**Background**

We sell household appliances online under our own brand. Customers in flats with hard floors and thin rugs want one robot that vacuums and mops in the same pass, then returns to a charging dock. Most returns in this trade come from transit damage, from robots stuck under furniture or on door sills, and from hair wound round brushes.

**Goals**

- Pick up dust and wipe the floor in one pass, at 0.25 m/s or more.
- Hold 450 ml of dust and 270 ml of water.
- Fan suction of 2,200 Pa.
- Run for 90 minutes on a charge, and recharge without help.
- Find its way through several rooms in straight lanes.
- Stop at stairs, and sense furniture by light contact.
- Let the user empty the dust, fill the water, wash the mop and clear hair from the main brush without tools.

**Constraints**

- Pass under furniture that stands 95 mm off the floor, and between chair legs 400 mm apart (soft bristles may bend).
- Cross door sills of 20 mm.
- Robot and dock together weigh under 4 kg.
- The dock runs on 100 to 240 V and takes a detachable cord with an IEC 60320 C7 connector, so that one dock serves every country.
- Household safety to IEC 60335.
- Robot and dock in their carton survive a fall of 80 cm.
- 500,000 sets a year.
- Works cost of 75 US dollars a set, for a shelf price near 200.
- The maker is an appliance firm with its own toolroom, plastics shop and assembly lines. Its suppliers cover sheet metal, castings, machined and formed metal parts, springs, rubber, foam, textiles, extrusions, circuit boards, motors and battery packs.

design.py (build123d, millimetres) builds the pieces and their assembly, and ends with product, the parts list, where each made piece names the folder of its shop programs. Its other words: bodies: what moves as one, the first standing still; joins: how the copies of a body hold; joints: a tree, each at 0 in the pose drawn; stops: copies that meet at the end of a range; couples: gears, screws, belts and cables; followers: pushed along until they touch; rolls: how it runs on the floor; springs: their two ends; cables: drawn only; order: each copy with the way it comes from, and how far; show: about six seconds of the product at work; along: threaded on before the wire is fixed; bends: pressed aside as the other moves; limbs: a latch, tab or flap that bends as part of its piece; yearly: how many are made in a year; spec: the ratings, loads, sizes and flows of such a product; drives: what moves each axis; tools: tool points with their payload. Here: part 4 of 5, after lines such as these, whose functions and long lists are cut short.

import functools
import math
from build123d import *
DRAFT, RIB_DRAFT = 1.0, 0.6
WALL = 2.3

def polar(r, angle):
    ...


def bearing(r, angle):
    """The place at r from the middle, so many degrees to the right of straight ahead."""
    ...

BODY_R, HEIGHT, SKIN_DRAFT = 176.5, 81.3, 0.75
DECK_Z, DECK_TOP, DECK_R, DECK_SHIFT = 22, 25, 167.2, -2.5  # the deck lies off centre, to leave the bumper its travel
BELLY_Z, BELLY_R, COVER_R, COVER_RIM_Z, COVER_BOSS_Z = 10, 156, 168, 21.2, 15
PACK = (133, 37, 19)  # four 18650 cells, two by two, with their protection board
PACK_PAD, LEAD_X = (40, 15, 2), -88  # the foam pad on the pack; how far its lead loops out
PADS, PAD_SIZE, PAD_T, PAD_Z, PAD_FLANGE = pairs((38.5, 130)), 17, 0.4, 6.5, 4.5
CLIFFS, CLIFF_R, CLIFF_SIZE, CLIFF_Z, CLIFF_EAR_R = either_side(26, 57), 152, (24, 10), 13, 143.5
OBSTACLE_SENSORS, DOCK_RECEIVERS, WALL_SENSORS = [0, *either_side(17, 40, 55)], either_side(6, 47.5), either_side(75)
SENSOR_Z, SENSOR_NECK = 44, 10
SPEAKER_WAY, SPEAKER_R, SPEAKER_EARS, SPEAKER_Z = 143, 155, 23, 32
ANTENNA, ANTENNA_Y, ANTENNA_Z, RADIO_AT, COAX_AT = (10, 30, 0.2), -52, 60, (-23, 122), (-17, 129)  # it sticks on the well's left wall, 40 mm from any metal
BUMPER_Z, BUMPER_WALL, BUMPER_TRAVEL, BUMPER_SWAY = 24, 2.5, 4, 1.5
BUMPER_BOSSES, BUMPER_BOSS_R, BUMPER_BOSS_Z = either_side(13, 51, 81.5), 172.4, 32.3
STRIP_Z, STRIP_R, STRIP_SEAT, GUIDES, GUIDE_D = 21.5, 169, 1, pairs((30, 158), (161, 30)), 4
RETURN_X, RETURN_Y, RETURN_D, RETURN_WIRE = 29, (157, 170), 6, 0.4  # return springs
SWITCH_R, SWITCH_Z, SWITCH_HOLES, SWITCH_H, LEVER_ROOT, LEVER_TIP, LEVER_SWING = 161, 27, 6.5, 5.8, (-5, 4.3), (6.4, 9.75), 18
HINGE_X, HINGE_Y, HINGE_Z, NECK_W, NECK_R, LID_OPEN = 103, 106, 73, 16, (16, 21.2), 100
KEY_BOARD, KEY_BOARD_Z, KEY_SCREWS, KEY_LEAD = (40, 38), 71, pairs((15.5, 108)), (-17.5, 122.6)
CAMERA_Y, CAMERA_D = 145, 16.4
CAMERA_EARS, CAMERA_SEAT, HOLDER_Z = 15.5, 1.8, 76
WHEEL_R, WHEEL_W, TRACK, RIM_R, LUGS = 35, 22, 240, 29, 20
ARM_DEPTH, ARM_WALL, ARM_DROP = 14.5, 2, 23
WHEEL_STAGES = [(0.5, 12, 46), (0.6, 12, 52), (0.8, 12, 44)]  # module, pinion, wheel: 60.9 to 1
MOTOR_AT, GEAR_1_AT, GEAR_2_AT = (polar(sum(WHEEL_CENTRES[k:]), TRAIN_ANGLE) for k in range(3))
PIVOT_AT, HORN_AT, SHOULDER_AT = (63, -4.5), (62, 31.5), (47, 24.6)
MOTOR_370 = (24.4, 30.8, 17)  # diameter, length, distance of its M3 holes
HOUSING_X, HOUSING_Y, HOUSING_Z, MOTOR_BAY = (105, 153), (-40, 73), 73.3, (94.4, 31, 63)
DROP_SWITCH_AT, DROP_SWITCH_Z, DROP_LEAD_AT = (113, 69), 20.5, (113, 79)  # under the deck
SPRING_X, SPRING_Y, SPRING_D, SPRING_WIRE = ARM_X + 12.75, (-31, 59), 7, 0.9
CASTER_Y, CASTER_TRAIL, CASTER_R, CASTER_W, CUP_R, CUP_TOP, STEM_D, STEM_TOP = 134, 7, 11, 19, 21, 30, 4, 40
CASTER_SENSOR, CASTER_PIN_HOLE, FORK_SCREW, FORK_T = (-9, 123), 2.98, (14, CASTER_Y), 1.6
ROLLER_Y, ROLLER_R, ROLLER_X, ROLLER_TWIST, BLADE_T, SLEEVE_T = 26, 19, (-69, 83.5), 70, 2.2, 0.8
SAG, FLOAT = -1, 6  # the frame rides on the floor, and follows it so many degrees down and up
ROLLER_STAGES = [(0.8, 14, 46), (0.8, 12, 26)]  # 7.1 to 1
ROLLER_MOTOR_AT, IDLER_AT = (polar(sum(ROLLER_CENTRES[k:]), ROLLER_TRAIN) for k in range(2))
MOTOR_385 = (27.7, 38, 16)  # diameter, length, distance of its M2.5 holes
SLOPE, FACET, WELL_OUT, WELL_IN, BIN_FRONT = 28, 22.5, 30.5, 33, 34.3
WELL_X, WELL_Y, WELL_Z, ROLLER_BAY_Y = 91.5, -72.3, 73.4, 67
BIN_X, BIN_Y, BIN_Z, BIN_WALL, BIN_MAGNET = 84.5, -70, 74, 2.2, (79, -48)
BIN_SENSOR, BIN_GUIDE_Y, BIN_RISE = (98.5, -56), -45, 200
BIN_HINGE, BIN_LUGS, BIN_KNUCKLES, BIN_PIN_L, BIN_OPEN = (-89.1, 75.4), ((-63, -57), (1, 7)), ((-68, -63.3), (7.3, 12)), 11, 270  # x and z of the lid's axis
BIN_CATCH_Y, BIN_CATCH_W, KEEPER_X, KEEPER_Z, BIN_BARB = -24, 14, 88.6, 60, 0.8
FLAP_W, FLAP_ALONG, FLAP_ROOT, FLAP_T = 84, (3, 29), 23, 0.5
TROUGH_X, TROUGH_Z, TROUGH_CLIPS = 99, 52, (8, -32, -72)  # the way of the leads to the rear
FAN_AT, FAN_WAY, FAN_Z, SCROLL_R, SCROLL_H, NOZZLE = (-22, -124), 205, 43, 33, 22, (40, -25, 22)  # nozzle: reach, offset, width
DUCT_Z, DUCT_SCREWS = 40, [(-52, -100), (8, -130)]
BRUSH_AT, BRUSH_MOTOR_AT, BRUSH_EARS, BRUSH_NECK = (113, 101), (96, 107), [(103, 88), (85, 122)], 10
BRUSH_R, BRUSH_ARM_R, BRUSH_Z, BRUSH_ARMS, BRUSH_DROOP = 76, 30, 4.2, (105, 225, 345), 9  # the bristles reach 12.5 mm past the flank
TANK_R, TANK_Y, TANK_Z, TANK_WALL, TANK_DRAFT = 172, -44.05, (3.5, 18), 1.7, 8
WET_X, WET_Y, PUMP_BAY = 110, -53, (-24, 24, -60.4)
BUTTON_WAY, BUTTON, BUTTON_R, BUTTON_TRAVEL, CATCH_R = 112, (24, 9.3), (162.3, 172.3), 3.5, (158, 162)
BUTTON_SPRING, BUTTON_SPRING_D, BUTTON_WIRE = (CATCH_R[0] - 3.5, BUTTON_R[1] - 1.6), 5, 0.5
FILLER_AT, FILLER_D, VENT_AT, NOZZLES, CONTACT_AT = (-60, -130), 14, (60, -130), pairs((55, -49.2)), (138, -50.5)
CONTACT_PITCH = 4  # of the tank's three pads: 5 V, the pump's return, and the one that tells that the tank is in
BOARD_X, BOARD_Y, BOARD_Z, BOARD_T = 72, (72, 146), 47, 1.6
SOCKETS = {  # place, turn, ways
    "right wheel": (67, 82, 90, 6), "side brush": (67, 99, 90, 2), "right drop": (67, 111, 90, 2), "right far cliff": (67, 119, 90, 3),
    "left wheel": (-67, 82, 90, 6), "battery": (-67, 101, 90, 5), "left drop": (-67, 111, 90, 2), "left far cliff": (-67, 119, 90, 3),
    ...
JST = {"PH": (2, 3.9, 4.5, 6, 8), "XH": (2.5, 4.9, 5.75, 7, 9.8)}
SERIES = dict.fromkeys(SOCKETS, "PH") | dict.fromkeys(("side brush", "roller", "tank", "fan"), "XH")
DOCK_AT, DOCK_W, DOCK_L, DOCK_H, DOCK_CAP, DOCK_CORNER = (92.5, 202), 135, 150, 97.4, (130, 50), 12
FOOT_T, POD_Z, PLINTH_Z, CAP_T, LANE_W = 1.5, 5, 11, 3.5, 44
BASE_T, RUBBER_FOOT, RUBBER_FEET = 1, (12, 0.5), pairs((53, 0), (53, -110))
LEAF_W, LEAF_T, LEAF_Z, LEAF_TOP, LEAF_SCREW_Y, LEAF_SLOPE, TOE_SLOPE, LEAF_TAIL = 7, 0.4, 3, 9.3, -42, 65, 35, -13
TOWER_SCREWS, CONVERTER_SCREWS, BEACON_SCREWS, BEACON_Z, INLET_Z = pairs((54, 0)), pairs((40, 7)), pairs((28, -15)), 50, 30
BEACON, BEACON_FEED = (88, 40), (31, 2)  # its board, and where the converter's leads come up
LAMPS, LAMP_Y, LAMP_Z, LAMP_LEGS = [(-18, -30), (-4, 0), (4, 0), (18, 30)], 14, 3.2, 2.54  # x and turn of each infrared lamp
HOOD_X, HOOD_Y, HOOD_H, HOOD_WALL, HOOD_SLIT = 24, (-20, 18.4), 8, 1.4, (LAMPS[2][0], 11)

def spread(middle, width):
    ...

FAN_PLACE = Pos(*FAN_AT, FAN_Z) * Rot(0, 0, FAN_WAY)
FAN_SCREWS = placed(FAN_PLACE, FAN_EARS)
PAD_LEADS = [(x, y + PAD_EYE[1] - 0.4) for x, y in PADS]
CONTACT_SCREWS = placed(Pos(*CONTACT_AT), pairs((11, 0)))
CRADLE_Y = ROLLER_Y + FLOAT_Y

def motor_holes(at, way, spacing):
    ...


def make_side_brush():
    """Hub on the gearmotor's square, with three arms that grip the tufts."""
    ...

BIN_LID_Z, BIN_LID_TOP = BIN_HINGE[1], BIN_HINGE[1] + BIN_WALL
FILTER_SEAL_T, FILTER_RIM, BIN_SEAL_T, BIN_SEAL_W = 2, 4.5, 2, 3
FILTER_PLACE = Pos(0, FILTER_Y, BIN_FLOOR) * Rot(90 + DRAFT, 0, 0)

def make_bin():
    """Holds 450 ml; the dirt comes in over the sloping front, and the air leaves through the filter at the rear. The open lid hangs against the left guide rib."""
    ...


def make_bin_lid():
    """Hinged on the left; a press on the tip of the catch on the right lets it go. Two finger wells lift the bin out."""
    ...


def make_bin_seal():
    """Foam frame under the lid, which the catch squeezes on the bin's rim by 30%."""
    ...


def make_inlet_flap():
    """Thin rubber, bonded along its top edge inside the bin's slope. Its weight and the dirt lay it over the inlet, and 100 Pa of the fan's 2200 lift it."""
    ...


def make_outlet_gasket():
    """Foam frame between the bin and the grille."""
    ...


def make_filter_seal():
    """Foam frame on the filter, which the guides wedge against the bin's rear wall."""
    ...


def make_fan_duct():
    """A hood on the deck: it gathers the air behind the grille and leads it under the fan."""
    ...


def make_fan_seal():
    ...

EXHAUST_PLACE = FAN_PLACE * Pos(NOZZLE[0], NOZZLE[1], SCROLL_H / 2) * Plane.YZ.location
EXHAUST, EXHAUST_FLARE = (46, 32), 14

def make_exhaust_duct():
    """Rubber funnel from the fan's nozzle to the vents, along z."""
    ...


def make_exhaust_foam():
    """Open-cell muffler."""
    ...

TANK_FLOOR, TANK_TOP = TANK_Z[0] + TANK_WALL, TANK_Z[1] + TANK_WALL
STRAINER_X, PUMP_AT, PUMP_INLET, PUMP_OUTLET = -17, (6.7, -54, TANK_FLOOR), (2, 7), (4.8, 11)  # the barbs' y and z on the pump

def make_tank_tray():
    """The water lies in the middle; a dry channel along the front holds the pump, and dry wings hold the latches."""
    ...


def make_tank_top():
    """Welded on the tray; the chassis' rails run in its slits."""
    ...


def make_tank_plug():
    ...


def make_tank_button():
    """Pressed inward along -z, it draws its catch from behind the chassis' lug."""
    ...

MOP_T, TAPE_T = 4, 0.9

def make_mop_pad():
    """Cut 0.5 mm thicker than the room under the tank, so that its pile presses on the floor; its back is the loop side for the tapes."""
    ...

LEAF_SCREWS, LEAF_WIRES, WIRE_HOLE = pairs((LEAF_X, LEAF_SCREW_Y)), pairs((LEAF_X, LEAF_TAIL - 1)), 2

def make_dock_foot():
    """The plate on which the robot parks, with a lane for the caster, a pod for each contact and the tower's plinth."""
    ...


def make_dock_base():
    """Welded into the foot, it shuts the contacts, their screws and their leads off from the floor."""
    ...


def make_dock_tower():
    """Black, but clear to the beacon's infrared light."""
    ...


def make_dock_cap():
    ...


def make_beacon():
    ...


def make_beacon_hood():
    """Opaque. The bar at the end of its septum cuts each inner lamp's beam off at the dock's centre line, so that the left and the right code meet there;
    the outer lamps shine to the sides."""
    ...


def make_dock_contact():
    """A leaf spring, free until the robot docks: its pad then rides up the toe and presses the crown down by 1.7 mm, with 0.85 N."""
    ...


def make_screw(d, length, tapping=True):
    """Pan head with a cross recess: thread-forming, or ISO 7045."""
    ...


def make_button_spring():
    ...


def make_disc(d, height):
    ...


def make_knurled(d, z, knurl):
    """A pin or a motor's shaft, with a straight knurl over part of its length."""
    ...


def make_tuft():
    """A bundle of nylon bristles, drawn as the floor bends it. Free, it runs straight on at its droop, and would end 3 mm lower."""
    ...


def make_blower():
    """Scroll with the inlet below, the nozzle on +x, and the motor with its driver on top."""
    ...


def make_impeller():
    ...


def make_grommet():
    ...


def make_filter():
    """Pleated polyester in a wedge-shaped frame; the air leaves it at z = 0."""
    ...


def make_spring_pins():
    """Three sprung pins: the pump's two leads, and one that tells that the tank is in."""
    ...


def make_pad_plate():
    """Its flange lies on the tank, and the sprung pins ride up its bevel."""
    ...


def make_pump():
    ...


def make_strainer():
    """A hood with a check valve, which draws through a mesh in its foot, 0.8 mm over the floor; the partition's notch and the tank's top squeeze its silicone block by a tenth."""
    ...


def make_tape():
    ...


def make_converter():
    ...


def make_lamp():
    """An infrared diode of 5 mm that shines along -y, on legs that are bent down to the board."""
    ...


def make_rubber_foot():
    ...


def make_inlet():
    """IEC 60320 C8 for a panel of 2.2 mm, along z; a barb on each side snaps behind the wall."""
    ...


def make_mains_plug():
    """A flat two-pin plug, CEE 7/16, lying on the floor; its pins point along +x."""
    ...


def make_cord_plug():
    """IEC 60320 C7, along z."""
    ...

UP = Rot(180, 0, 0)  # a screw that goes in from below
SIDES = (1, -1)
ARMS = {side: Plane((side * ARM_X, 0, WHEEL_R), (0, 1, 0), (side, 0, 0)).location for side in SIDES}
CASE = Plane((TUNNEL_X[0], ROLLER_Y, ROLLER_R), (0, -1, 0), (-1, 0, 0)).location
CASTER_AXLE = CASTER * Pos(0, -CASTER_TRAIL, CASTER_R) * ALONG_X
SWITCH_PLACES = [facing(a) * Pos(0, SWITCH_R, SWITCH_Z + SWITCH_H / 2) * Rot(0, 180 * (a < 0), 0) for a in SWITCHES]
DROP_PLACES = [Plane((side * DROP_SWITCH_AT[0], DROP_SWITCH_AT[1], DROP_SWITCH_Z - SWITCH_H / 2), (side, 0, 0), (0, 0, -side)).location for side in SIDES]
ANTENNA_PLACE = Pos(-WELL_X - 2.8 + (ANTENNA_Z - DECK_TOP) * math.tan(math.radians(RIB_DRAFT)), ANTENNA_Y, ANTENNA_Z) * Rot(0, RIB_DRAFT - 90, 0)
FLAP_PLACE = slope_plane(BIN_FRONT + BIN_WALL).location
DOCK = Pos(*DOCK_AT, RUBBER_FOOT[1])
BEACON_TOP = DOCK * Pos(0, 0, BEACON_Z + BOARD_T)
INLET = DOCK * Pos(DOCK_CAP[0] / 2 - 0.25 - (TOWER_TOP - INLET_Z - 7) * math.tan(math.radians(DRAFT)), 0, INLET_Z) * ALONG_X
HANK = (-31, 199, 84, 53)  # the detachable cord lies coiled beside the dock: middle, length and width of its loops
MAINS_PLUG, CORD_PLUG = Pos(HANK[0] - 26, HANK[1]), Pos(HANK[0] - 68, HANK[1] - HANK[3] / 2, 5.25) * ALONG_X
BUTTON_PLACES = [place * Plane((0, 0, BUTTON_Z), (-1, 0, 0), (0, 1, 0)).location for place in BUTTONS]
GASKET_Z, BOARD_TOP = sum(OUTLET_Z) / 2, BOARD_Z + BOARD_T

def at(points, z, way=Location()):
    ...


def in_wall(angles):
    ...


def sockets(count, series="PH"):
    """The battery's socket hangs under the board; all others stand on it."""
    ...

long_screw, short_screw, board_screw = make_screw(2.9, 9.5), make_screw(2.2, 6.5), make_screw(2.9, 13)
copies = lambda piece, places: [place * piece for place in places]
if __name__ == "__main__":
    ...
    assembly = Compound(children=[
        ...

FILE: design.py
        *copies(short_screw, at(BRUSH_EARS, DECK_Z - 2, UP)),  # Gearmotor screw
        Pos(*BRUSH_AT, BRUSH_Z) * make_side_brush(),  # Side brush-1
        *copies(make_tuft(), [Pos(*BRUSH_AT) * Rot(0, 0, a) for a in BRUSH_ARMS]),  # Bristle tuft
        Pos(*BRUSH_AT, BRUSH_Z + 1.6) * UP * make_screw(2, 6, False),  # Brush screw-1

        Location() * make_bin(),  # Bin-1
        Location() * make_bin_lid(),  # Bin lid-1
        Pos(0, 0, BIN_LID_Z - BIN_SEAL_T) * make_bin_seal(),  # Bin seal-1
        *copies(make_knurled(2, (0, BIN_PIN_L), (0.5, 4.2)), [Pos(BIN_HINGE[0], y, BIN_LID_Z) * Rot(turn, 0, 0) for y, turn in ((BIN_KNUCKLES[0][0], -90), (BIN_KNUCKLES[1][1], 90))]),  # Bin pin
        FLAP_PLACE * make_inlet_flap(),  # Inlet flap-1
        FILTER_PLACE * make_filter(),  # Filter-1
        FILTER_PLACE * make_filter_seal(),  # Filter seal-1
        Pos(*BIN_MAGNET, DECK_TOP + 0.1) * make_disc(6, 3),  # Bin magnet-1
        Pos(0, WELL_Y - (GASKET_Z - DECK_TOP) * math.tan(math.radians(RIB_DRAFT)), GASKET_Z) * Rot(RIB_DRAFT - 90, 0, 0) * make_outlet_gasket(),  # Outlet gasket-1
        Location() * make_fan_duct(),  # Fan duct-1
        *copies(short_screw, at(DUCT_SCREWS, DECK_TOP + 2)),  # Duct screw
        Pos(*FAN_AT, DUCT_Z) * make_fan_seal(),  # Fan seal-1
        FAN_PLACE * make_blower(),  # Blower-1
        FAN_PLACE * make_impeller(),  # Impeller-1
        *copies(make_grommet(), at(FAN_SCREWS, FAN_Z)),  # Fan grommet
        *copies(board_screw, at(FAN_SCREWS, FAN_Z + 5)),  # Fan screw
        EXHAUST_PLACE * make_exhaust_duct(),  # Exhaust duct-1
        EXHAUST_PLACE * Pos(0, 0, EXHAUST_FLARE + 1) * make_exhaust_foam(),  # Exhaust foam-1

        Location() * make_tank_tray(),  # Tank tray-1
        Location() * make_tank_top(),  # Tank top-1
        Pos(*FILLER_AT, TANK_TOP) * make_tank_plug(),  # Tank plug-1
        Pos(*VENT_AT, TANK_TOP) * make_disc(9, 0.3),  # Tank vent-1
        *copies(make_tank_button(), BUTTON_PLACES),  # Tank button
        *copies(make_button_spring(), [p * Pos(0, 0, BUTTON_SPRING[0]) for p in BUTTON_PLACES]),  # Button spring
        Pos(*PUMP_AT) * make_pump(),  # Pump-1
        Pos(STRAINER_X, PUMP_BAY[2] - 0.9, TANK_FLOOR + 1) * make_strainer(),  # Strainer-1
        Pos(*CONTACT_AT, TANK_TOP) * make_pad_plate(),  # Tank contact-1
        Pos(*CONTACT_AT, DECK_TOP) * make_spring_pins(),  # Spring pins-1
        *copies(short_screw, at(CONTACT_SCREWS, DECK_TOP + 5)),  # Contact screw
        *copies(make_tape(), at([(0, -68), (0, -122)], TANK_Z[0] - TAPE_T)),  # Mop tape
        Location() * make_mop_pad(),  # Mop pad-1

        DOCK * make_dock_foot(),  # Dock foot-1
        DOCK * make_dock_base(),  # Dock base-1
        *copies(make_rubber_foot(), [DOCK * p for p in at(RUBBER_FEET, 0)]),  # Rubber foot
        DOCK * make_dock_tower(),  # Dock tower-1
        DOCK * make_dock_cap(),  # Dock cap-1
        *copies(make_dock_contact(), [DOCK * Pos(x, 0) for x, _ in LEAF_SCREWS]),  # Dock contact
        *copies(short_screw, [DOCK * p for p in at(LEAF_SCREWS, LEAF_Z, UP)]),  # Leaf screw
        *copies(long_screw, [DOCK * p for p in at(TOWER_SCREWS, PLINTH_Z + 2.2)]),  # Tower screw
        DOCK * Pos(0, CONVERTER_SCREWS[0][1], PLINTH_Z + 8.2) * make_converter(),  # Converter-1
        *copies(short_screw, [DOCK * p for p in at(CONVERTER_SCREWS, PLINTH_Z + 9.8)]),  # Dock screw
        DOCK * Pos(0, 0, BEACON_Z) * make_beacon(),  # Beacon-1
        *copies(make_lamp(), [BEACON_TOP * Pos(x, LAMP_Y) * Rot(0, 0, turn) for x, turn in LAMPS]),  # Beacon diode
        BEACON_TOP * make_beacon_hood(),  # Beacon hood-1
        *copies(make_screw(2.2, 9.5), [BEACON_TOP * p for p in at(BEACON_SCREWS, HOOD_WALL)]),  # Beacon screw
        INLET * make_inlet(),  # Mains inlet-1
        CORD_PLUG * make_cord_plug(),  # Cord plug-1
        MAINS_PLUG * make_mains_plug(),  # Mains plug-1
    ])


# The product

def made(material, finish, *names, **words):
    return {name: {"folder": name.lower().replace(" ", "_"), "material": material, "finish": finish, **words} for name in names}


def standard(size, *names):
    return {name: {"bought": size} for name in names}


def bought(name, material, finish, grams, **words):
    return {"bought": name, "material": material, "finish": finish, "grams": grams, **words}


def tapped(points, d, pitch, z):
    return [{"male": False, "d": d, "pitch": pitch, "from": [*p, z[0]], "to": [*p, z[1]]} for p in points]


def numbers(name, count, first=1):
    return [f"{name}-{k}" for k in range(first, first + count)]


def point(place, *p):
    return [round(v, 3) for v in (place * Pos(*p)).position]


def put(names, way=(0, 0, 1), travel=90):
    return {"put": [names] if isinstance(names, str) else names, "from": list(way), "travel": travel}


def hinge(name, on, at, axis, **words):
    return {"name": name, "type": "hinge", "on": on, "moves": name, "at": list(at), "axis": list(axis), **words}


def slide(name, on, at, axis, travel, **words):
    return {"name": name, "type": "slide", "on": on, "moves": name, "at": list(at), "axis": list(axis), "range": [0, travel], **words}


WHITE, GREY, BLACK, NATURAL, ORANGE = "#ececee plastic", "#a9abb0 plastic", "#141416 plastic", "#e6e2d3 plastic", "#e8541e plastic"
WHEEL_MOTOR, ROLLER_MOTOR = "brushed motor 370, 12 V 2.5 W, 5000 rpm, with knurled shaft", "brushed motor 385, 14.4 V 8 W, 8500 rpm, with knurled shaft"
GEARMOTOR, BLOWER = "brushed gear motor 14.4 V 1.5 W, 50:1", "brushless blower motor 14.4 V 22 W, 2200 Pa, with scroll and driver"
MICROSWITCH, DRIVE_BEARING = "subminiature lever microswitch 30 V 0.1 A", "sealed ball bearing MR128-2RS, 8x12x3.5"
SOCKET_NAMES = {(ways, "PH"): f"{word}-way socket" for ways, word in {2: "Two", 3: "Three", 4: "Four", 5: "Five", 6: "Six", 8: "Eight", 9: "Nine"}.items()}
SOCKET_NAMES |= {(2, "XH"): "Brush socket", (3, "XH"): "Pump socket", (4, "XH"): "Fan socket"}
SOCKET_AMPS, SOCKET_GRAMS = {"PH": 2, "XH": 3}, {"PH": 0.15, "XH": 0.25}  # for each pin
PIECES = {
    **made("ABS", WHITE, "Chassis", "Bottom cover", "Top shell", "Lid", "Front panel", "Bumper", "Bumper strip", "Right wheel housing", "Left wheel housing",
           "Caster cup", "Tank tray", "Tank top", "Tank button", "Dock foot", "Dock base"),
    **made("ABS", GREY, "Roller frame", "Fan duct"),
    **made("ABS", "#2b2b2e plastic", "Wheel hub"),
    **made("ABS", ORANGE, "Roller core"),
    **made("ABS", BLACK, "Beacon hood"),
    **made("PC", BLACK, "Window band", "Camera holder", "Lens piece", "Cliff housing"),
    **made("PC", "#9a9ba1 plastic", "Key pill"),
    **made("PC", "clear", "Bin", "Bin lid"),
    **made("PC V0", BLACK, "Dock tower"),
    **made("PC V0", WHITE, "Dock cap"),
    **made("PP", "#b9c2d0 plastic", "Board shield"),
    **made("PA6-GF30", GREY, "Right gear arm", "Left gear arm", "Right arm cover", "Left arm cover"),
    **made("PA6-GF30", BLACK, "Roller gear case", "Roller case cover"),
    **made("acetal (POM)", NATURAL, "Wheel pinion", "Second gear", "Roller pinion", "Roller drive gear"),
    **made("acetal (POM)", GREY, "Roller cap", "Roller cover", "Caster clip"),
    **made("PA6", NATURAL, "First gear", "Axle gear", "Roller idler"),
    **made("PA6", BLACK, "Caster roller"),
    **made("PA6", WHITE, "Side brush"),
    **made("TPE", "black rubber", "Tyre"),
    **made("TPE", ORANGE, "Roller blade"),
    **made("rubber EPDM", "black rubber", "Exhaust duct", "Roller lip", "Inlet flap"),
    **made("rubber EPDM", "black rubber", "Throat", flexible=True),
    **made("silicone", "#dfe3e6 plastic", "Key mat", "Tank plug"),
    **made("foam", "black rubber", "Outlet gasket", "Fan seal", "Filter seal", "Bin seal", "Battery pad"),
    **made("foam", "#d8c23a plastic", "Exhaust foam"),
    **made("fabric", "#c9c8c2 plastic", "Mop pad"),
    **made("free-cutting steel 11SMnPb30", "nickel", "Axle"),
    **made("cold-heading steel C10C", "nickel", "Caster stem", "Pivot pin"),
    **made("steel DC01", "nickel", "Charging pad"),
    **made("steel DC01", "blackened steel", "Camera ring"),
    **made("phosphor bronze", "nickel", "Dock contact", flexible=True),
    **made("stainless steel 304", "stainless steel 304", "Return spring", "Button spring", "Wheel spring"),
    **made("FR4", "#15502c plastic", "Main board", "Key board", "Beacon"),

    **standard("TAPPING 2.9x9.5", "Shell screw", "Cover screw", "Housing screw", "Tower screw"),
    **standard("TAPPING 2.9x13", "Board screw", "Fan screw"),
    **standard("TAPPING 2.2x6.5", "Panel screw", "Strip screw", "Cliff screw", "Key screw", "Camera screw", "Speaker screw", "Sensor screw", "Case cover screw",
               "Gearmotor screw", "Duct screw", "Contact screw", "Dock screw", "Leaf screw", "Clip screw"),
    **standard("TAPPING 2x10", "Switch screw"), **standard("TAPPING 2.2x9.5", "Arm screw", "Beacon screw"), **standard("TAPPING 2.2x19", "Case screw"),
    # Machine screws go in with thread locker
    **standard("ISO7045 M3x5", "Wheel motor screw"), **standard("ISO7045 M2.5x5", "Roller motor screw"), **standard("ISO7045 M2x6", "Brush screw"),
    **standard("ISO2338 2x14", "First gear pin"), **standard("ISO2338 3x18", "Second gear pin"), **standard("ISO2338 3x16", "Idler pin"),
    **standard("DIN6799 4", "Axle clip"), **standard("FOOT 12x0.5", "Rubber foot"), **standard("ORING 16x3.5", "Camera seal"),
    **standard("MAGNET 4x4", "Caster magnet"), **standard("MAGNET 6x3", "Bin magnet"),
    **standard("BEARING 688", "Roller bearing outer ring", "Roller bearing inner ring"),
    "Drive bearing outer ring": bought(DRIVE_BEARING, "bearing steel 100Cr6", "steel", 0.6),
    "Drive bearing inner ring": bought(DRIVE_BEARING, "bearing steel 100Cr6", "steel", 0.5),
    "Bin pin": bought("stainless pin 2x11, knurled at one end", "stainless steel 304", "stainless steel 304", 0.3),
    "Hinge pin": bought("stainless pin 3x26, knurled in the middle", "stainless steel 304", "stainless steel 304", 1.4),
    "Caster pin": bought("stainless pin 3x26, knurled at one end", "stainless steel 304", "stainless steel 304", 1.4),
    "Inner bush": bought("sintered bronze bush 6x9x6", "bronze", "bronze", 1.4),
    "Outer bush": bought("sintered bronze bush 4x7x5", "bronze", "bronze", 0.9),
    "Wheel motor": bought(WHEEL_MOTOR, "steel", "zinc steel", 50, threads=tapped(motor_holes((0, 0), 0, MOTOR_370[2]), 3, 0.5, (0, -4))),
    "Wheel motor shaft": bought(WHEEL_MOTOR, "steel", "steel", 1.1),
    "Encoder board": bought("two-channel Hall encoder board 3.3 V for 370 motors", "FR4", "#15502c plastic", 1.5),
    "Encoder magnet": bought("12-pole ring magnet 10x2x2", "ferrite", BLACK, 0.7),
    "Roller motor": bought(ROLLER_MOTOR, "steel", "zinc steel", 78, threads=tapped(motor_holes((0, 0), 0, MOTOR_385[2]), 2.5, 0.45, (0, -4))),
    "Roller motor shaft": bought(ROLLER_MOTOR, "steel", "steel", 1.6),
    "Brush gearmotor": bought(GEARMOTOR, "acetal", NATURAL, 44),
    "Brush output": bought(GEARMOTOR, "brass", "brass", 4, threads=tapped([(0, 0)], 2, 0.4, (BRUSH_Z + 2.9, BRUSH_Z + 9))),
    "Blower": bought(BLOWER, "PBT", BLACK, 112),
    "Impeller": bought(BLOWER, "PBT", BLACK, 12),
    "Fan grommet": bought("rubber grommet 3x6x2 with a steel spacer 5 long", "rubber", "black rubber", 0.2),
    "Filter": bought("washable pleated filter 112x44x11 with mesh pre-filter", "polyester", "#f1efe6 plastic", 16),
    "Bristle tuft": bought("tuft of soft nylon bristles", "nylon", "#c4c6c9 plastic", 0.4, flexible=True),
    "Bristle row": bought("strip brush of soft nylon bristles", "nylon", BLACK, 2.5),
    "Battery": bought("lithium-ion pack 4S1P 18650, 14.4 V 2600 mAh, with protection board and thermistor", "lithium cells", "#1f55c8 plastic", 200),
    "Obstacle sensor": bought("infrared obstacle sensor module 3.3 V", "PC", BLACK, 1.5),
    "Dock receiver": bought("38 kHz infrared receiver module 3.3 V", "PC", BLACK, 1.3),
    "Wall sensor": bought("infrared wall distance sensor module 3.3 V", "PC", BLACK, 1.8),
    "Cliff sensor": bought("reflective infrared sensor board 3.3 V", "FR4", "#2c2440 plastic", 1),
    "Magnet sensor": bought("TMR magnetic switch board 3.3 V, trips at 0.5 mT", "FR4", "#15502c plastic", 0.4),
    "Bumper switch": bought(MICROSWITCH, "PBT", BLACK, 0.7),
    "Switch lever": bought(MICROSWITCH, "stainless steel 304", "stainless steel 304", 0.1),
    "Drop switch": bought(MICROSWITCH, "PBT", BLACK, 0.7),
    "Drop lever": bought(MICROSWITCH, "stainless steel 304", "stainless steel 304", 0.1),
    "Antenna": bought("self-adhesive 2.4 GHz foil antenna 30x10, with 1.13 mm coaxial lead and U.FL plug", "polyimide", BLACK, 0.2),
    "Key switch": bought("tactile switch 5.2x5.2x1.5, 24 V 50 mA", "PBT", "steel", 0.1),
    "Camera": bought("wide-angle camera module 3.3 V", "PC", "#05060c plastic", 1),
    **{name: bought(f"JST {series} {ways}-way header with plug, {SOCKET_AMPS[series]} A a pin", "PA66", NATURAL, SOCKET_GRAMS[series] * ways)
       for (ways, series), name in SOCKET_NAMES.items()},
    "Speaker": bought("boxed speaker 8 ohm 1 W", "ABS", BLACK, 18),
    "Pump": bought("miniature peristaltic pump 5 V 0.5 W, 1 to 3 ml/min", "PP", GREY, 14),
    "Strainer": bought("foot strainer with check valve", "silicone", NATURAL, 1),
    "Tank vent": bought("self-adhesive vent 9 mm, a water-repellent polyester membrane", "polyester", NATURAL, 0.05),
    "Tank contact": bought("three-pole contact plate 24 V 1 A", "PBT", "brass", 0.6),
    "Spring pins": bought("three-pole spring pin connector 24 V 1 A", "PBT", BLACK, 1.5),
    "Mop tape": bought("self-adhesive hook tape 20 wide", "fabric", GREY, 2),
    "Converter": bought("enclosed power supply 100-240 V to 20 V, limited to 1.2 A, class II, with fuse", "PC", BLACK, 75),
    "Beacon diode": bought("infrared emitting diode 5 mm, 940 nm, 1.3 V 20 mA", "epoxy", "#3a3f63 plastic", 0.3),
    "Mains inlet": bought("IEC 60320 C8 snap-in inlet 250 V 2.5 A", "PBT", BLACK, 4),
    "Cord plug": bought("IEC 60320 C7 connector 250 V 2.5 A", "PVC", WHITE, 8),
    "Mains plug": bought("CEE 7/16 plug 250 V 2.5 A", "PVC", WHITE, 16),
}

X, Y, Z = (1, 0, 0), (0, 1, 0), (0, 0, 1)
BELOW, LEFT, REAR = (0, 0, -1), (-1, 0, 0), (0, -1, 0)
TUFTS, LEAVES = numbers("Bristle tuft", 3), numbers("Dock contact", 2)
DIODES, FEET = numbers("Beacon diode", len(LAMPS)), numbers("Rubber foot", len(RUBBER_FEET))
DOCK_COPIES = ["Dock foot-1", "Dock base-1", *FEET, "Dock tower-1", "Dock cap-1", *LEAVES, *numbers("Leaf screw", 2), *numbers("Tower screw", 2), "Converter-1",
               *numbers("Dock screw", 2), "Beacon-1", *DIODES, "Beacon hood-1", *numbers("Beacon screw", 2), "Mains inlet-1", "Cord plug-1", "Mains plug-1"]
SOCKET_COPIES = [c for kind, name in SOCKET_NAMES.items() for c in numbers(name, len(sockets(*kind)))]

bodies = {
    "frame": ["Chassis-1"],
    "lid": ["Lid-1", *numbers("Hinge pin", 2)],
    "bumper": ["Bumper-1", "Window band-1", "Bumper strip-1", *numbers("Strip screw", 6)],
    "caster": ["Caster cup-1", "Caster stem-1", "Caster pin-1"],
    "caster roller": ["Caster roller-1", "Caster magnet-1"],
    "roller frame": ["Roller frame-1", "Roller cover-1", "Roller lip-1", "Roller gear case-1", "Roller case cover-1", *numbers("Case screw", 2), "Case cover screw-1",
                     "Roller motor-1", *numbers("Roller motor screw", 2), "Idler pin-1", *numbers("Drive bearing outer ring", 2), "Roller cap-1", "Roller bearing inner ring-1"],
    "roller": ["Roller core-1", "Roller blade-1", *numbers("Bristle row", 2), "Roller bearing outer ring-1", "Roller drive gear-1", *numbers("Drive bearing inner ring", 2)],
    "roller idler": ["Roller idler-1"],
    "roller rotor": ["Roller motor shaft-1", "Roller pinion-1"],
    "side brush": ["Brush output-1", "Side brush-1", *TUFTS, "Brush screw-1"],
    "fan": ["Impeller-1"],
    "bin": ["Bin-1", "Inlet flap-1", "Filter-1", "Filter seal-1", "Bin magnet-1"],
    "bin lid": ["Bin lid-1", "Bin seal-1", *numbers("Bin pin", 2)],
    "tank": ["Tank tray-1", "Tank top-1", "Tank plug-1", "Tank vent-1", "Pump-1", "Strainer-1", "Tank contact-1", *numbers("Mop tape", 2), "Mop pad-1", *numbers("Button spring", 2)],
    "dock": DOCK_COPIES,
}
joins = [
    *([f"Hinge pin-{k}", "Lid-1", "press"] for k in (1, 2)), ["Window band-1", "Bumper-1", "glue"],
    *([f"Cliff sensor-{k}", f"Cliff housing-{k}", "press"] for k in (1, 2, 3, 4)),
    *([f"Key switch-{k}", "Key board-1", "solder"] for k in (1, 2)), *([c, "Main board-1", "solder"] for c in SOCKET_COPIES),
    ["Key mat-1", "Key board-1", "press"], ["Camera-1", "Camera holder-1", "glue"], ["Camera ring-1", "Camera holder-1", "glue"],
    ["Caster stem-1", "Caster cup-1", "press"], ["Caster pin-1", "Caster cup-1", "press"], ["Caster magnet-1", "Caster roller-1", "glue"],
    ["Roller cover-1", "Roller frame-1", "snap"], ["Roller lip-1", "Roller cover-1", "snap"],
    *([f"Drive bearing {ring} ring-{k}", seat, "press"] for k in (1, 2) for ring, seat in (("outer", "Roller gear case-1"), ("inner", "Roller drive gear-1"))),
    ["Idler pin-1", "Roller gear case-1", "press"], ["Roller pinion-1", "Roller motor shaft-1", "press"], ["Roller bearing outer ring-1", "Roller core-1", "glue"],
    ["Roller bearing inner ring-1", "Roller cap-1", "press"], ["Roller blade-1", "Roller core-1", "overmould"],
    *([f"Bristle row-{k}", "Roller blade-1", "glue"] for k in (1, 2)),  # each row is single tufts, stapled through the sleeve into the core
    *([c, "Side brush-1", "glue"] for c in TUFTS),  # the hub is moulded round the tufts' roots
    ["Throat-1", "Chassis-1", "glue"], ["Antenna-1", "Chassis-1", "glue"],
    *([f"Bin pin-{k}", "Bin lid-1", "press"] for k in (1, 2)), ["Bin seal-1", "Bin lid-1", "glue"], ["Inlet flap-1", "Bin-1", "glue"],
    ["Bin magnet-1", "Bin-1", "glue"], ["Outlet gasket-1", "Chassis-1", "glue"], ["Fan seal-1", "Fan duct-1", "glue"],
    ["Filter seal-1", "Filter-1", "glue"], ["Battery pad-1", "Battery-1", "glue"], ["Exhaust duct-1", "Blower-1", "press"], ["Exhaust foam-1", "Exhaust duct-1", "press"],
    ["Tank top-1", "Tank tray-1", "weld"], ["Tank plug-1", "Tank top-1", "press"], ["Tank contact-1", "Tank top-1", "glue"], ["Tank vent-1", "Tank top-1", "glue"],
    *([f"Mop tape-{k}", "Tank tray-1", "glue"] for k in (1, 2)),
    *([f"Mop tape-{k}", "Mop pad-1", "sew"] for k in (1, 2)),
    ["Dock cap-1", "Dock tower-1", "weld"], ["Dock base-1", "Dock foot-1", "weld"], ["Mains inlet-1", "Dock tower-1", "snap"],
    *([c, "Beacon-1", "solder"] for c in DIODES), *([c, "Dock foot-1" if y else "Dock base-1", "glue"] for c, (_, y) in zip(FEET, RUBBER_FEET)),
]
CATCH_SWING, FLAP_SWING = 5, 60
limbs = [
    {"name": "bin catch", "of": "Bin lid-1", "box": [[BIN_X + 1.5, BIN_CATCH_Y - BIN_CATCH_W, KEEPER_Z - 8], [KEEPER_X + 2, BIN_CATCH_Y + BIN_CATCH_W, BIN_LID_Z - 0.5]],
     "at": [KEEPER_X - 1, BIN_CATCH_Y, BIN_LID_Z - 0.5], "axis": list(Y), "range": [0, CATCH_SWING]},
    {"name": "flap", "of": "Inlet flap-1", "box": [[-FLAP_W, 0, -1], [FLAP_W, FLAP_ROOT, 1]], "at": point(FLAP_PLACE, 0, FLAP_ROOT, FLAP_T / 2), "axis": list(LEFT),
     "range": [0, FLAP_SWING]},
]

joints = [
    hinge("lid", "frame", (0, HINGE_Y, HINGE_Z), LEFT, range=[0, LID_OPEN], holds_by="hand"),  # its weight keeps it shut, and open past the upright
    slide("bumper", "frame", (0, BODY_R, STRIP_Z), REAR, BUMPER_TRAVEL),  # it also gives 1.5 mm sideways and goes askew
    hinge("caster", "frame", (0, CASTER_Y, CUP_TOP), Z),  # it also pulls out of its clip
    hinge("caster roller", "caster", point(CASTER_AXLE, 0, 0), LEFT),
    hinge("roller frame", "frame", (0, CRADLE_Y, ROLLER_R), LEFT, range=[SAG, FLOAT], lifted=True),
    hinge("roller", "roller frame", point(CASE, 0, 0), LEFT),
    hinge("roller idler", "roller frame", point(CASE, *IDLER_AT), LEFT),
    hinge("roller rotor", "roller frame", point(CASE, *ROLLER_MOTOR_AT), LEFT),
    hinge("side brush", "frame", (*BRUSH_AT, BELLY_Z), Z),
    hinge("fan", "frame", (*FAN_AT, FAN_Z), Z),
    slide("bin", "frame", (0, -30, DECK_TOP), Z, BIN_RISE, comes_out=True, after={"lid": LID_OPEN}, holds_by="hand"),
    hinge("bin lid", "bin", (BIN_HINGE[0], BIN_CATCH_Y, BIN_LID_Z), REAR, range=[0, BIN_OPEN], after={"lid": LID_OPEN, "bin": BIN_RISE, "bin catch": CATCH_SWING},
          holds_by=["Bin lid-1", "Bin-1"]),
    slide("tank", "frame", (0, TANK_Y, TANK_TOP), REAR, 120, comes_out=True, after={"right button": BUTTON_TRAVEL, "left button": BUTTON_TRAVEL}),
    slide("dock", "frame", (*DOCK_AT, 0), Y, 260, loose=True),
]
stops = [
    {"joint": "lid", "at": 0, "between": ["Lid-1", "Top shell-1"]}, {"joint": "lid", "at": LID_OPEN, "between": ["Lid-1", "Front panel-1"]},
    *({"joint": "bumper", "at": end, "between": ["Bumper strip-1", "Chassis-1"]} for end in (0, BUMPER_TRAVEL)),
    {"joint": "roller frame", "at": SAG, "between": ["Roller frame-1", "Bottom cover-1"]}, {"joint": "roller frame", "at": FLOAT, "between": ["Roller frame-1", "Chassis-1"]},
    {"joint": "bin lid", "at": 0, "between": ["Bin seal-1", "Bin-1"]}, {"joint": "bin lid", "at": BIN_OPEN, "between": ["Bin lid-1", "Bin-1"]},
    {"joint": "bin", "at": 0, "between": ["Bin-1", "Chassis-1"]}, {"joint": "tank", "at": 0, "between": ["Tank top-1", "Chassis-1"]},
]
couples = [
    {"follows": "roller idler", "drive": "roller", "ratio": -ROLLER_STAGES[1][2] / ROLLER_STAGES[1][1], "between": ["Roller idler-1", "Roller drive gear-1"]},
    {"follows": "roller rotor", "drive": "roller idler", "ratio": -ROLLER_STAGES[0][2] / ROLLER_STAGES[0][1], "between": ["Roller pinion-1", "Roller idler-1"]},
]
drives = [
    {"joint": "roller", "by": ["Roller motor-1", "Roller motor shaft-1"], "rated": 0.05, "peak": 0.25, "speed": 7200},
    {"joint": "side brush", "by": ["Brush gearmotor-1", "Brush output-1"], "rated": 0.03, "peak": 0.12, "speed": 960},
    {"joint": "fan", "by": ["Blower-1", "Impeller-1"], "rated": 0.009, "peak": 0.02, "speed": 102000},
]
springs = [{"copy": f"Return spring-{k}", "from": ["frame", [x, RETURN_Y[0], BUMPER_BOSS_Z]], "to": ["bumper", [x, RETURN_Y[1], BUMPER_BOSS_Z]]}
           for k, x in ((1, RETURN_X), (2, -RETURN_X))]
followers, wheel_modules, wheel_fitting, button_fitting = [], [], [], []

for k, (side, hand) in enumerate(zip(SIDES, ("right", "left")), 1):
    arm, cover, housing = (f"{hand.title()} {name}-1" for name in ("gear arm", "arm cover", "wheel housing"))
    own = lambda *names: [f"{name}-{k}" for name in names]
    centre = lambda p: point(ARMS[side], p[0], side * p[1])
    arm_screws, motor_screws = numbers("Arm screw", 3, 3 * k - 2), numbers("Wheel motor screw", 2, 2 * k - 1)
    train = {"rotor": (MOTOR_AT, "Wheel pinion"), "first gear": (GEAR_1_AT, "First gear"), "second gear": (GEAR_2_AT, "Second gear"), "wheel": ((0, 0), "Axle gear")}
    bodies |= {
        f"{hand} arm": [arm, cover, *arm_screws, *motor_screws, *own("Pivot pin", "Wheel motor", "Encoder board", "First gear pin", "Second gear pin", "Inner bush", "Outer bush")],
        f"{hand} rotor": own("Wheel motor shaft", "Wheel pinion", "Encoder magnet"), f"{hand} first gear": own("First gear"), f"{hand} second gear": own("Second gear"),
        f"{hand} wheel": own("Axle", "Axle gear", "Wheel hub", "Tyre", "Axle clip"), f"{hand} button": own("Tank button"),
        f"{hand} lever": own("Switch lever"), f"{hand} drop lever": own("Drop lever")}
    joins += [*([c, arm, "press"] for c in own("Pivot pin", "First gear pin", "Second gear pin", "Inner bush")), [*own("Outer bush"), cover, "press"],
              [*own("Wheel pinion", "Wheel motor shaft"), "press"], [*own("Encoder magnet", "Wheel motor shaft"), "glue"], [*own("Encoder board", "Wheel motor"), "solder"],
              [*own("Axle gear", "Axle"), "press"], [*own("Wheel hub", "Axle"), "press"], [*own("Tyre", "Wheel hub"), "overmould"]]
    joints += [hinge(f"{hand} arm", "frame", centre(PIVOT_AT), X, range=[0, ARM_DROP], lifted=True),
               *(hinge(f"{hand} {name}", f"{hand} arm", centre(p), LEFT) for name, (p, _) in train.items()),
               slide(f"{hand} button", "tank", point(BUTTON_PLACES[k - 1], 0, 0, BUTTON_R[1]), (*bearing(-1, side * BUTTON_WAY), 0), BUTTON_TRAVEL),
               hinge(f"{hand} lever", "frame", point(SWITCH_PLACES[k - 1], *LEVER_ROOT), (0, 0, -side), range=[0, LEVER_SWING]),
               hinge(f"{hand} drop lever", "frame", point(DROP_PLACES[k - 1], *LEVER_ROOT), (0, 0, side), range=[0, LEVER_SWING])]
    followers += [{"joint": f"{hand} lever", "between": [*own("Switch lever"), "Bumper-1"], "toward": -1},
                  {"joint": f"{hand} drop lever", "between": [*own("Drop lever"), arm], "toward": -1}]
    stops += [*({"joint": f"{hand} arm", "at": end, "between": [arm, housing]} for end in (0, ARM_DROP)),
              *({"joint": f"{hand} button", "at": end, "between": [*own("Tank button"), "Tank top-1"]} for end in (0, BUTTON_TRAVEL))]
    couples += [{"follows": f"{hand} {fast}", "drive": f"{hand} {slow}", "ratio": -wheel / pinion, "between": own(train[fast][1], train[slow][1])}
                for fast, slow, (_, pinion, wheel) in zip(train, list(train)[1:], WHEEL_STAGES)][::-1]
    drives.append({"joint": f"{hand} wheel", "by": own("Wheel motor", "Wheel motor shaft"), "rated": 0.15, "peak": 0.5, "speed": 490})
    springs += [{"copy": f"Wheel spring-{k}", **{end: [body, [side * SPRING_X, y, WHEEL_R + HORN_AT[1]]] for end, body, y in zip(("from", "to"), ("frame", f"{hand} arm"), SPRING_Y)}},
                {"copy": f"Button spring-{k}", **{end: [body, point(BUTTON_PLACES[k - 1], 0, 0, r)] for end, body, r in zip(("from", "to"), ("tank", f"{hand} button"), BUTTON_SPRING)}}]
    out, inward = (side, 0, 0), (-side, 0, 0)
    wheel_modules += [
        {"group": f"{hand} wheel", "steps": [{"put": own("Wheel hub")}, put(own("Tyre"), inward)]},
        {"group": f"{hand} cover", "steps": [{"put": [cover]}, put(own("Outer bush"), inward)]},
        {"group": f"{hand} module", "steps": [
            {"put": [arm]}, put(own("Inner bush"), out), put(own("First gear pin", "Second gear pin"), out), put(own("Wheel motor", "Wheel motor shaft"), inward),
            put(motor_screws, out), put(own("Encoder board"), inward), put(own("Encoder magnet"), inward), put(own("Wheel pinion"), out), put(own("First gear"), out),
            put(own("Axle"), out), put(own("Axle gear"), out), put(own("Second gear"), out), put(f"@{hand} cover", out), put(arm_screws, out), put(own("Pivot pin"), out),
            put(f"@{hand} wheel", inward), {"put": own("Axle clip"), "path": [[0, -6.5, 0], [-side * 30, 0, 0]]}]}]
    wheel_fitting += [put(f"@{hand} module"), put(housing), put(own("Wheel spring"))]
    button_fitting += [{"group": f"{hand} latch", "steps": [{"put": own("Tank button")}, put(own("Button spring"), (*bearing(-1, side * BUTTON_WAY), 0), 30)]}]

body_steps = [
    {"put": ["Chassis-1"]},
    *(put(f"@cliff sensor {k}", BELOW) for k in (1, 2, 3, 4)), put(numbers("Cliff screw", 4), BELOW),
    *(put([f"Drop switch-{k}", f"Drop lever-{k}"], BELOW) for k in (1, 2)), put(numbers("Switch screw", 4, 5), BELOW),
    put("@caster unit", BELOW), put("Caster clip-1", X, 12), put("Clip screw-1"), put(["Brush gearmotor-1", "Brush output-1"], BELOW), put(numbers("Gearmotor screw", 2), BELOW),
    *(put([f"Bumper switch-{k}", f"Switch lever-{k}"]) for k in (1, 2)), put(numbers("Switch screw", 4)),
    put(numbers("Obstacle sensor", 7) + numbers("Dock receiver", 4) + numbers("Wall sensor", 2)),
    put(["Speaker-1", "Spring pins-1", "Fan duct-1", *numbers("Magnet sensor", 2)]),
    put([*numbers("Speaker screw", 2), *numbers("Contact screw", 2), *numbers("Duct screw", 2), *numbers("Sensor screw", 2)]),
    put("Fan seal-1"), put("@fan unit"), put(numbers("Fan screw", 3)),
    {"put": ["Outlet gasket-1"], "path": [[0, 6, 0], [0, 0, 80]]},
    {"put": ["Antenna-1"], "path": [[-2, 0, 0], [0, 0, 40]]},
    *wheel_fitting, put(numbers("Housing screw", 6)),
    put("@roller module", BELOW), {"put": ["Throat-1"], "path": [[0, *polar(16, 180 - SLOPE)], [0, 0, 80]]},
    put(numbers("Charging pad", 2), BELOW), put("@main board"), put("Board shield-1"), put(numbers("Board screw", 4)),
    put("@bin"),
    put("@top"), put(numbers("Shell screw", 8), BELOW),
    put(numbers("Return spring", 2), Y, 40), put("@bumper", Y, 200), put("Bumper strip-1", BELOW), put(numbers("Strip screw", 6), BELOW),
    put("@battery", BELOW), put("Bottom cover-1", BELOW), put(numbers("Cover screw", 6), BELOW),
    put("@side brush", BELOW), put("Brush screw-1", BELOW),
]

order = [
    *wheel_modules, *button_fitting,
    {"group": "caster", "steps": [{"put": ["Caster roller-1"]}, put("Caster magnet-1", X)]},
    {"group": "caster unit", "steps": [{"put": ["Caster cup-1"]}, put("Caster stem-1", BELOW), put("@caster", BELOW), put("Caster pin-1", X)]},
    {"group": "roller", "steps": [{"put": ["Roller core-1"]}, put("Roller blade-1", LEFT, 170), put(numbers("Bristle row", 2), LEFT, 170),
                                  put(["Roller bearing outer ring-1", "Roller bearing inner ring-1"], X), put("Roller cap-1", X)]},
    {"group": "roller drive", "steps": [
        {"put": ["Roller gear case-1"]}, *(put([f"Drive bearing outer ring-{k}", f"Drive bearing inner ring-{k}"], LEFT) for k in (1, 2)),
        put("Idler pin-1", LEFT), put(["Roller motor-1", "Roller motor shaft-1"], X),
        put(numbers("Roller motor screw", 2), LEFT), put("Roller pinion-1", LEFT), put("Roller drive gear-1", LEFT), put("Roller idler-1", LEFT),
        put("Roller case cover-1", LEFT), put("Case cover screw-1", LEFT)]},
    {"group": "roller cover", "steps": [{"put": ["Roller cover-1"]}, put("Roller lip-1", BELOW)]},
    {"group": "roller module", "steps": [{"put": ["Roller frame-1"]}, put("@roller", BELOW), put("@roller drive", LEFT), put(numbers("Case screw", 2), LEFT), put("@roller cover", BELOW)]},
    {"group": "side brush", "steps": [{"put": ["Side brush-1"]}, put(TUFTS, BELOW)]},
    *({"group": f"cliff sensor {k}", "steps": [{"put": [f"Cliff housing-{k}"]}, put(f"Cliff sensor-{k}")]} for k in (1, 2, 3, 4)),
    {"group": "fan", "steps": [{"put": ["Blower-1", "Impeller-1"]}, put(numbers("Fan grommet", 3))]},
    {"group": "exhaust", "steps": [{"put": ["Exhaust duct-1"]}, put("Exhaust foam-1", (*polar(1, FAN_WAY), 0))]},
    {"group": "fan unit", "steps": [{"put": ["@fan"]}, put("@exhaust", (*polar(1, FAN_WAY), 0))]},
    {"group": "main board", "steps": [{"put": ["Main board-1"]}, put([c for c in SOCKET_COPIES if c != "Five-way socket-1"]), put("Five-way socket-1", BELOW)]},
    {"group": "battery", "steps": [{"put": ["Battery-1"]}, put("Battery pad-1")]},
    {"group": "key board", "steps": [{"put": ["Key board-1"]}, put(numbers("Key switch", 2)), put("Key mat-1")]},
    {"group": "camera", "steps": [{"put": ["Camera holder-1"]}, put("Camera-1", BELOW), put("Lens piece-1"), put("Camera ring-1"), put("Camera seal-1")]},
    {"group": "panel", "steps": [{"put": ["Front panel-1"]}, put("@camera", BELOW), put(numbers("Camera screw", 2), BELOW),
                                 put("Key pill-1", BELOW), put("@key board", BELOW), put(numbers("Key screw", 2), BELOW)]},
    {"group": "lid", "steps": [{"put": ["Lid-1"]}, put("Hinge pin-1", X), put("Hinge pin-2", LEFT)]},
    {"group": "top", "steps": [{"put": ["Top shell-1"]}, put("@lid"), put("@panel"), put(numbers("Panel screw", 6), BELOW)]},
    {"group": "bumper", "steps": [{"put": ["Bumper-1"]}, put("Window band-1", Y, 180)]},
    {"group": "filter", "steps": [{"put": ["Filter-1"]}, put("Filter seal-1", REAR)]},
    {"group": "bin lid", "steps": [{"put": ["Bin lid-1"]}, put("Bin seal-1", BELOW)]},
    {"group": "bin", "steps": [{"put": ["Bin-1"]}, put("Bin magnet-1", BELOW), put("Inlet flap-1"), put("@filter"), put("@bin lid"), put("Bin pin-1", REAR), put("Bin pin-2", Y)]},
    {"group": "tank top", "steps": [{"put": ["Tank top-1"]}, put(["Tank contact-1", "Tank plug-1", "Tank vent-1"])]},
    {"group": "tank", "steps": [{"put": ["Tank tray-1"]}, put(["Pump-1", "Strainer-1"]), put("@right latch"), put("@left latch"), put("@tank top"),
                                put(numbers("Mop tape", 2), BELOW), put("Mop pad-1", BELOW)]},
    {"group": "beacon", "steps": [{"put": ["Beacon-1"]}, put(DIODES)]},
    {"group": "dock", "steps": [
        {"put": ["Dock foot-1"]}, put(LEAVES, BELOW), put(numbers("Leaf screw", 2), BELOW), put("Dock base-1", BELOW), put(FEET, BELOW),
        put("Dock tower-1"), put(numbers("Tower screw", 2)), put("Converter-1"), put(numbers("Dock screw", 2)), put("Mains inlet-1", X),
        put("@beacon"), put("Beacon hood-1"), put(numbers("Beacon screw", 2)), put("Dock cap-1")]},

    {"group": "robot", "steps": body_steps},
    {"put": ["@tank"]},
    {**put("@robot", Y, 150), "aside": {f"Tank button-{k}": [*bearing(-BUTTON_TRAVEL, side * BUTTON_WAY), 0] for k, side in enumerate(SIDES, 1)}},
    put("@dock", Y, 150), put("Mains plug-1"), put("Cord plug-1", Y),
]


# Cables

HOSE, PAIR, THREE, FOUR, SIX = "silicone", "red black", "red black white", "red black white blue", "red black white blue orange grey"


def lead(d, colours, *corners, body="frame", end=None):
    """A bundle of diameter d, with a wire for each colour, along straight runs with bends of more than three wire diameters.
    end: (body, place, direction) of a moving terminal, reached in a free bow."""
    corners, colours = [Vector(*c) for c in corners], colours.split()
    ways = [(b - a).normalized() for a, b in zip(corners, corners[1:])]
    wire = d / (1 + 1 / math.sin(math.pi / len(colours))) if len(colours) > 1 else d
    stations = [(body, corners[0], ways[0])]
    for corner, before, after in zip(corners[1:], ways, ways[1:]):
        reach = (3.2 * wire + (d - wire) / 2) * math.tan(math.radians(before.get_angle(after) / 2))
        stations += [(body, corner - before * reach, before), (body, corner + after * reach, after)]
    stations += [(body, corners[-1], ways[-1])] + ([(end[0], Vector(*end[1]), Vector(*end[2]))] if end else [])
    wires = []
    for k, colour in enumerate(colours):
        through, before = [], ways[0]
        aside = Plane((0, 0, 0), z_dir=before).x_dir.rotate(Axis((0, 0, 0), before), 360 * k / len(colours)) * (d - wire) / 2
        for on, place, way in stations:
            if before.cross(way).length > 1e-6:
                aside, before = aside.rotate(Axis((0, 0, 0), before.cross(way)), before.get_angle(way)), way
            through.append([on, [round(v, 2) for v in place + aside], [round(v, 3) for v in way]])
        wires.append({"d": round(wire, 1), "finish": colour if colour == HOSE else f"{colour} plastic", "through": through})
    return wires


def plugged(socket, z, shift=0):
    """A lead's first two corners: the top of its plug, and the height at which it turns."""
    x, y, turn, _ = SOCKETS[socket]
    x, y = point(Pos(x, y) * Rot(0, 0, turn), shift, 0)[:2]
    return (x, y, BOARD_TOP + JST[SERIES[socket]][-1]), (x, y, z)


def rearward(socket, level):
    """From the board's rear edge into the clips beside the bin's well, where the leads lie one above the other."""
    z = TROUGH_Z + 1.2 + 2.6 * level
    return *plugged(socket, 65.5), (SOCKETS[socket][0] + 30, 44, 65.5), (82, 27.5, z), (TROUGH_X, 27.5, z)


def behind_sensor(angle, x, depth=0, z=7):
    return point(in_wall([angle])[0], x, -3.1 - depth, z)


def jumper(a, b):
    """The supply, from the back of one infrared module to the back of the next."""
    x = math.copysign(3.5, b - a)
    middle = [(*bearing(158.5, (a + b) / 2), SENSOR_Z + 7)] if abs(b - a) > 20 else []
    return lead(1.2, PAIR, behind_sensor(a, x), behind_sensor(a, x, 4.6), *middle, behind_sensor(b, -x, 4.6), behind_sensor(b, -x))


def round_housing(side, z):
    """The way round a wheel housing's corner to the wall sensor, so high on that sensor."""
    corners = [(side * (HOUSING_X[1] + x), HOUSING_Y[1] + y, SENSOR_Z + z) for x, y in ((-16, 1.5), (-2.5, 1.5), (1.3, -2.5), (1.3, -20))]
    return *corners, point(in_wall([side * WALL_SENSORS[0]])[0], -side * 6.5, -2.2, z)


def signal(socket, k, angle):
    """An infrared module's own wire: from its pin along the nose, where the wires lie one above the other, and down to the module."""
    side, z = math.copysign(1, angle), 62.6 + 0.65 * k
    along = [(*bearing(157.5, side * a), z) for a in (17, 28, 39, 50) if a < abs(angle) - 4]
    if angle in WALL_SENSORS:
        end = [(*bearing(157.5, side * 58), z), (*bearing(157.5, side * 58), SENSOR_Z + 11), *round_housing(side, 11)]
    else:
        end = [(*bearing(157.5, angle), z), behind_sensor(angle, 0, 3.5, 11), behind_sensor(angle, 0, 0, 11)]
    return lead(0.6, "white", *plugged(socket, z, 2 * k + 5 - SOCKETS[socket][3]), *along, *end)


# Rails
#   mains, 100-240 V 0.6 A: plug, cord, inlet, fused converter in the dock
#   charge, 20 V 1.2 A: converter, beacon board, dock contacts, pads, the two "pad" sockets. The beacon switches it on only while it senses the robot's 10 k.
#     It feeds the 5 V converter and a charger chip (1 A, 16.8 V, with pre-charge, taper cut-off and the pack's thermistor), which wakes a flat pack by itself
#   pack, 14.4 V, 2.4 A rated and 4 A peak: protection board, "battery" socket (two pins for each pole, and the thermistor), fuse, main switch.
#     The power key or the dock closes that MOSFET, and the controller holds it; open, it leaves the pack under 10 uA
#   5 V 1 A: step-down converter from the pack or the dock, for the vision module, the amplifier and the pump
#   3.3 V 0.45 A, 0.65 A peak: regulator from 5 V on a plane of its own, for the controller, the radio, the gyroscope, the camera and the sensors
# Drivers and inputs, by socket
#   right wheel, left wheel: an H-bridge each (limited to 0.7 A, which gives 0.5 N m), which brakes by shorting the motor; encoder on two timer inputs.
#     The controller ramps them at 0.5 m/s2, a sixth of what lifts the nose with the tank off
#   roller (2 A peak), side brush (0.5 A peak): a low-side MOSFET each, with a free-wheeling diode and a shunt by which the controller sees a jam
#   fan: pack rail (1.6 A), PWM out and speed in; its driver is built in.
#     The controller gives it 8 W on bare floor, and all 22 W on rugs, which the roller's shunt shows
#   tank: pump on a low-side MOSFET from 5 V (0.1 A), and the tank's third pad, linked to its 5 V pad, through a divider on an input
#   speaker: bridge amplifier. keys: two inputs and two lamps. camera: the vision module's USB port. The antenna plugs into the vision module
#   right sensors, left sensors: 3.3 V looped from module to module, and a wire from each: the dock receivers to inputs, the others to an analogue multiplexer
#   near cliff, far cliff: an analogue input each. bumper, drop, bin, caster: an input each; a wheel that drops stops all drives
# There is no stop button: the power key stops the drives, a reset by the watchdog opens the main switch, and the pack's protection is the last cut-off.
FAN_CAP = (FAN_AT[0] + 13.5, FAN_AT[1], FAN_Z + SCROLL_H + 4)
NOSE_Y, CLIFF_TOP = BOARD_Y[1] + 3.6, DECK_Z - 1.5
PAD_TOP = BELLY_Z + WALL + PAD_T
TUBE_Y, TUBE_Z = PUMP_AT[1] + PUMP_OUTLET[0], TANK_FLOOR + PUMP_OUTLET[1]
INLET_Y, INLET_TUBE_Z = PUMP_AT[1] + PUMP_INLET[0], TANK_FLOOR + PUMP_INLET[1]
harness = [
    lead(3.5, "red red white black black", *((x, SOCKETS["battery"][1], z) for x, z in (
        (SOCKETS["battery"][0], BOARD_Z - 8), (SOCKETS["battery"][0], 33.5), (LEAD_X, 33.5), (LEAD_X, 18), (-PACK[0] / 2, 18)))),
    lead(2.2, PAIR, *plugged("roller", 64), (SOCKETS["roller"][0], 69, 64), end=("roller frame", point(CASE, ROLLER_MOTOR_AT[0], ROLLER_MOTOR_AT[1] + 9, -MOTOR_385[1]), LEFT)),
    lead(1.8, PAIR, *plugged("side brush", 63), *((BRUSH_MOTOR_AT[0] - 8, BRUSH_MOTOR_AT[1], z) for z in (63, DECK_Z + 19))),
    lead(2.4, FOUR, *rearward("fan", 3), (TROUGH_X, -88, TROUGH_Z + 9), (30, *FAN_CAP[1:]), FAN_CAP),
    lead(1.8, PAIR, *rearward("speaker", 2), (TROUGH_X, -82, TROUGH_Z + 6.4), (*bearing(SPEAKER_R - 24, SPEAKER_WAY), 56), (*bearing(SPEAKER_R - 8, SPEAKER_WAY), 56)),
    lead(1.8, THREE, *rearward("tank", 1), (TROUGH_X, CONTACT_AT[1], TROUGH_Z + 3.8), (*CONTACT_AT, TROUGH_Z + 3.8), (*CONTACT_AT, DECK_TOP + 5)),
    lead(1.6, THREE, *rearward("bin", 0), (TROUGH_X, BIN_SENSOR[1] + 10, TROUGH_Z + 1.2), (TROUGH_X, BIN_SENSOR[1] + 10, DECK_TOP + 7.2)),
    lead(1.4, THREE, *plugged("caster", 59.6), (8, NOSE_Y, 59.6), *((x, y, CUP_TOP + 8.6) for x, y in ((8, NOSE_Y), (-10, 143), (-10, CASTER_SENSOR[1] + 3.5)))),
    # The leads of keys and camera lie in loops on the shield, so that they are plugged in with the top held 90 mm up
    lead(1.8, SIX, *plugged("keys", 62), (-13, 84, 62), (-27, 84, 64), (-27, 112, 66), (*KEY_LEAD, 66), (*KEY_LEAD, KEY_BOARD_Z)),
    lead(1.6, FOUR, *plugged("camera", 62), (3, 88, 62), (16, 88, 64), (13, 132, 66), (0, CAMERA_Y, 66), (0, CAMERA_Y, HOLDER_Z - 5)),
    lead(1.1, "grey", (*COAX_AT, BOARD_TOP), (*COAX_AT, 55), (-45, 100, 55), (-45, 93, 55), (-45, 86, 50.2), (-45, 76, 50.2), (-45, 76, 68.5), (-82, 27.5, 68.5),
         (-TROUGH_X, 27.5, ANTENNA_Z), (-TROUGH_X, ANTENNA_Y + 14, ANTENNA_Z), point(ANTENNA_PLACE, 0, 7, 0.9), point(ANTENNA_PLACE, 0, 2.5, 0.9)),
    lead(2, HOSE, (STRAINER_X, PUMP_BAY[2] + 2, INLET_TUBE_Z), (STRAINER_X, INLET_Y + 0.1, INLET_TUBE_Z), (PUMP_AT[0] - 14, INLET_Y + 0.1, INLET_TUBE_Z), body="tank"),
    lead(1.4, PAIR, (PUMP_AT[0] + 17, -51.6, 10), (CONTACT_AT[0], -51.6, 10), (CONTACT_AT[0], -51.6, TANK_Z[1] - 1), body="tank"),
    *(lead(1.4, colour, *(point(DOCK, BEACON_FEED[0], y, z) for z in (PLINTH_Z + 30.2, BEACON_Z)), body="dock") for colour, y in zip(PAIR.split(), spread(BEACON_FEED[1], 4.5))),
]
for k, (side, hand) in enumerate(zip(SIDES, ("right", "left"))):
    near, far = (bearing(CLIFF_R, a) for a in CLIFFS[k::2])
    switch = lambda y: point(SWITCH_PLACES[k], 0, y)
    pad, chain = PAD_LEADS[k], sorted((a for a in OBSTACLE_SENSORS + DOCK_RECEIVERS if math.copysign(1, a) == side), key=abs)
    sensors, drop = f"{hand} sensors", (side * DROP_LEAD_AT[0], DROP_LEAD_AT[1])
    harness += [
        lead(2.6, SIX, *plugged(f"{hand} wheel", 66), (side * 77, 81, 66),
             end=(f"{hand} arm", point(ARMS[side], MOTOR_AT[0] + 11, side * MOTOR_AT[1], -MOTOR_370[1] - 1.2), REAR)),
        lead(1.4, "red" if side > 0 else "black", *plugged(f"{hand} pad", 61.2), *((side * 42, NOSE_Y - 1, z) for z in (61.2, 40)), (*pad, 30), (*pad, PAD_TOP)),
        lead(1.4, THREE, *plugged(f"{hand} near cliff", 62), (*near, 62), (*near, CLIFF_TOP)),
        lead(1.4, THREE, *plugged(f"{hand} far cliff", 62), (side * 80, 119, 62), (side * 80, 119, 47), (*far, 47), (*far, CLIFF_TOP)),
        lead(1.4, "white black", *plugged(f"{hand} drop", 61), (side * 77, 111, 61), (side * 77, 111, 45), (*drop, 45),
             (*drop, DROP_SWITCH_Z - SWITCH_H / 2), point(DROP_PLACES[k], 0, -1.6)),
        lead(1.4, "white black", *plugged(f"{hand} bumper", 64.5), (*switch(-11)[:2], 64.5), switch(-11), switch(-1.6)),
        lead(1.2, PAIR, *plugged(sensors, 61.2, 2 - SOCKETS[sensors][3]), *(behind_sensor(chain[0], -side * 3.5, *p) for p in ((8, 61.2 - SENSOR_Z), (8,), (0,)))),
        *(jumper(a, b) for a, b in zip(chain, chain[1:])),
        lead(1.2, PAIR, behind_sensor(chain[-1], side * 3.5), behind_sensor(chain[-1], side * 3.5, 4.6), *round_housing(side, 7)),
        *(signal(sensors, n, a) for n, a in enumerate([*chain, WALL_SENSORS[k]])),
        lead(2, HOSE, (PUMP_AT[0] - 6 + side * 8, TUBE_Y, TUBE_Z), (*NOZZLES[k], TUBE_Z), (*NOZZLES[k], TANK_FLOOR + 1), body="tank"),
        lead(1.8, "brown" if side > 0 else "blue", point(INLET, 4.1 * side, 0, -15), point(DOCK, 35, 4.1 * side, INLET_Z), body="dock"),
        lead(1.4, "red" if side > 0 else "black", *(point(DOCK, *LEAF_WIRES[k], z) for z in (BEACON_Z, LEAF_Z + LEAF_T)), body="dock"),
    ]
hank = [(HANK[0] + HANK[2] / 2 * u, HANK[1] + HANK[3] / 2 * v, 2 + 0.36 * k) for k in range(29) for u, v in [polar(1, 30 * k - 60)]]
harness.append(lead(4, "white", point(CORD_PLUG, 0, 0, 30), point(CORD_PLUG, 0, 0, 40), point(CORD_PLUG, 0, -3.25, 71), *hank,
                    point(MAINS_PLUG, -14, HANK[3] / 2, 14), point(MAINS_PLUG, -14, 0, 6.85), point(MAINS_PLUG, 0, 0, 6.85), body="dock"))
link_from, link_to = spread(CONTACT_AT[0], 2 * CONTACT_PITCH)  # the link between the outer pads, on the back of the tank's contact plate
harness.append(lead(0.7, "red", *((x, CONTACT_AT[1], TANK_Z[1] - depth) for x, depth in ((link_from, 1), (link_from, 5), (link_to, 5), (link_to, 1))), body="tank"))
cables = [wire for wires in harness for wire in wires]
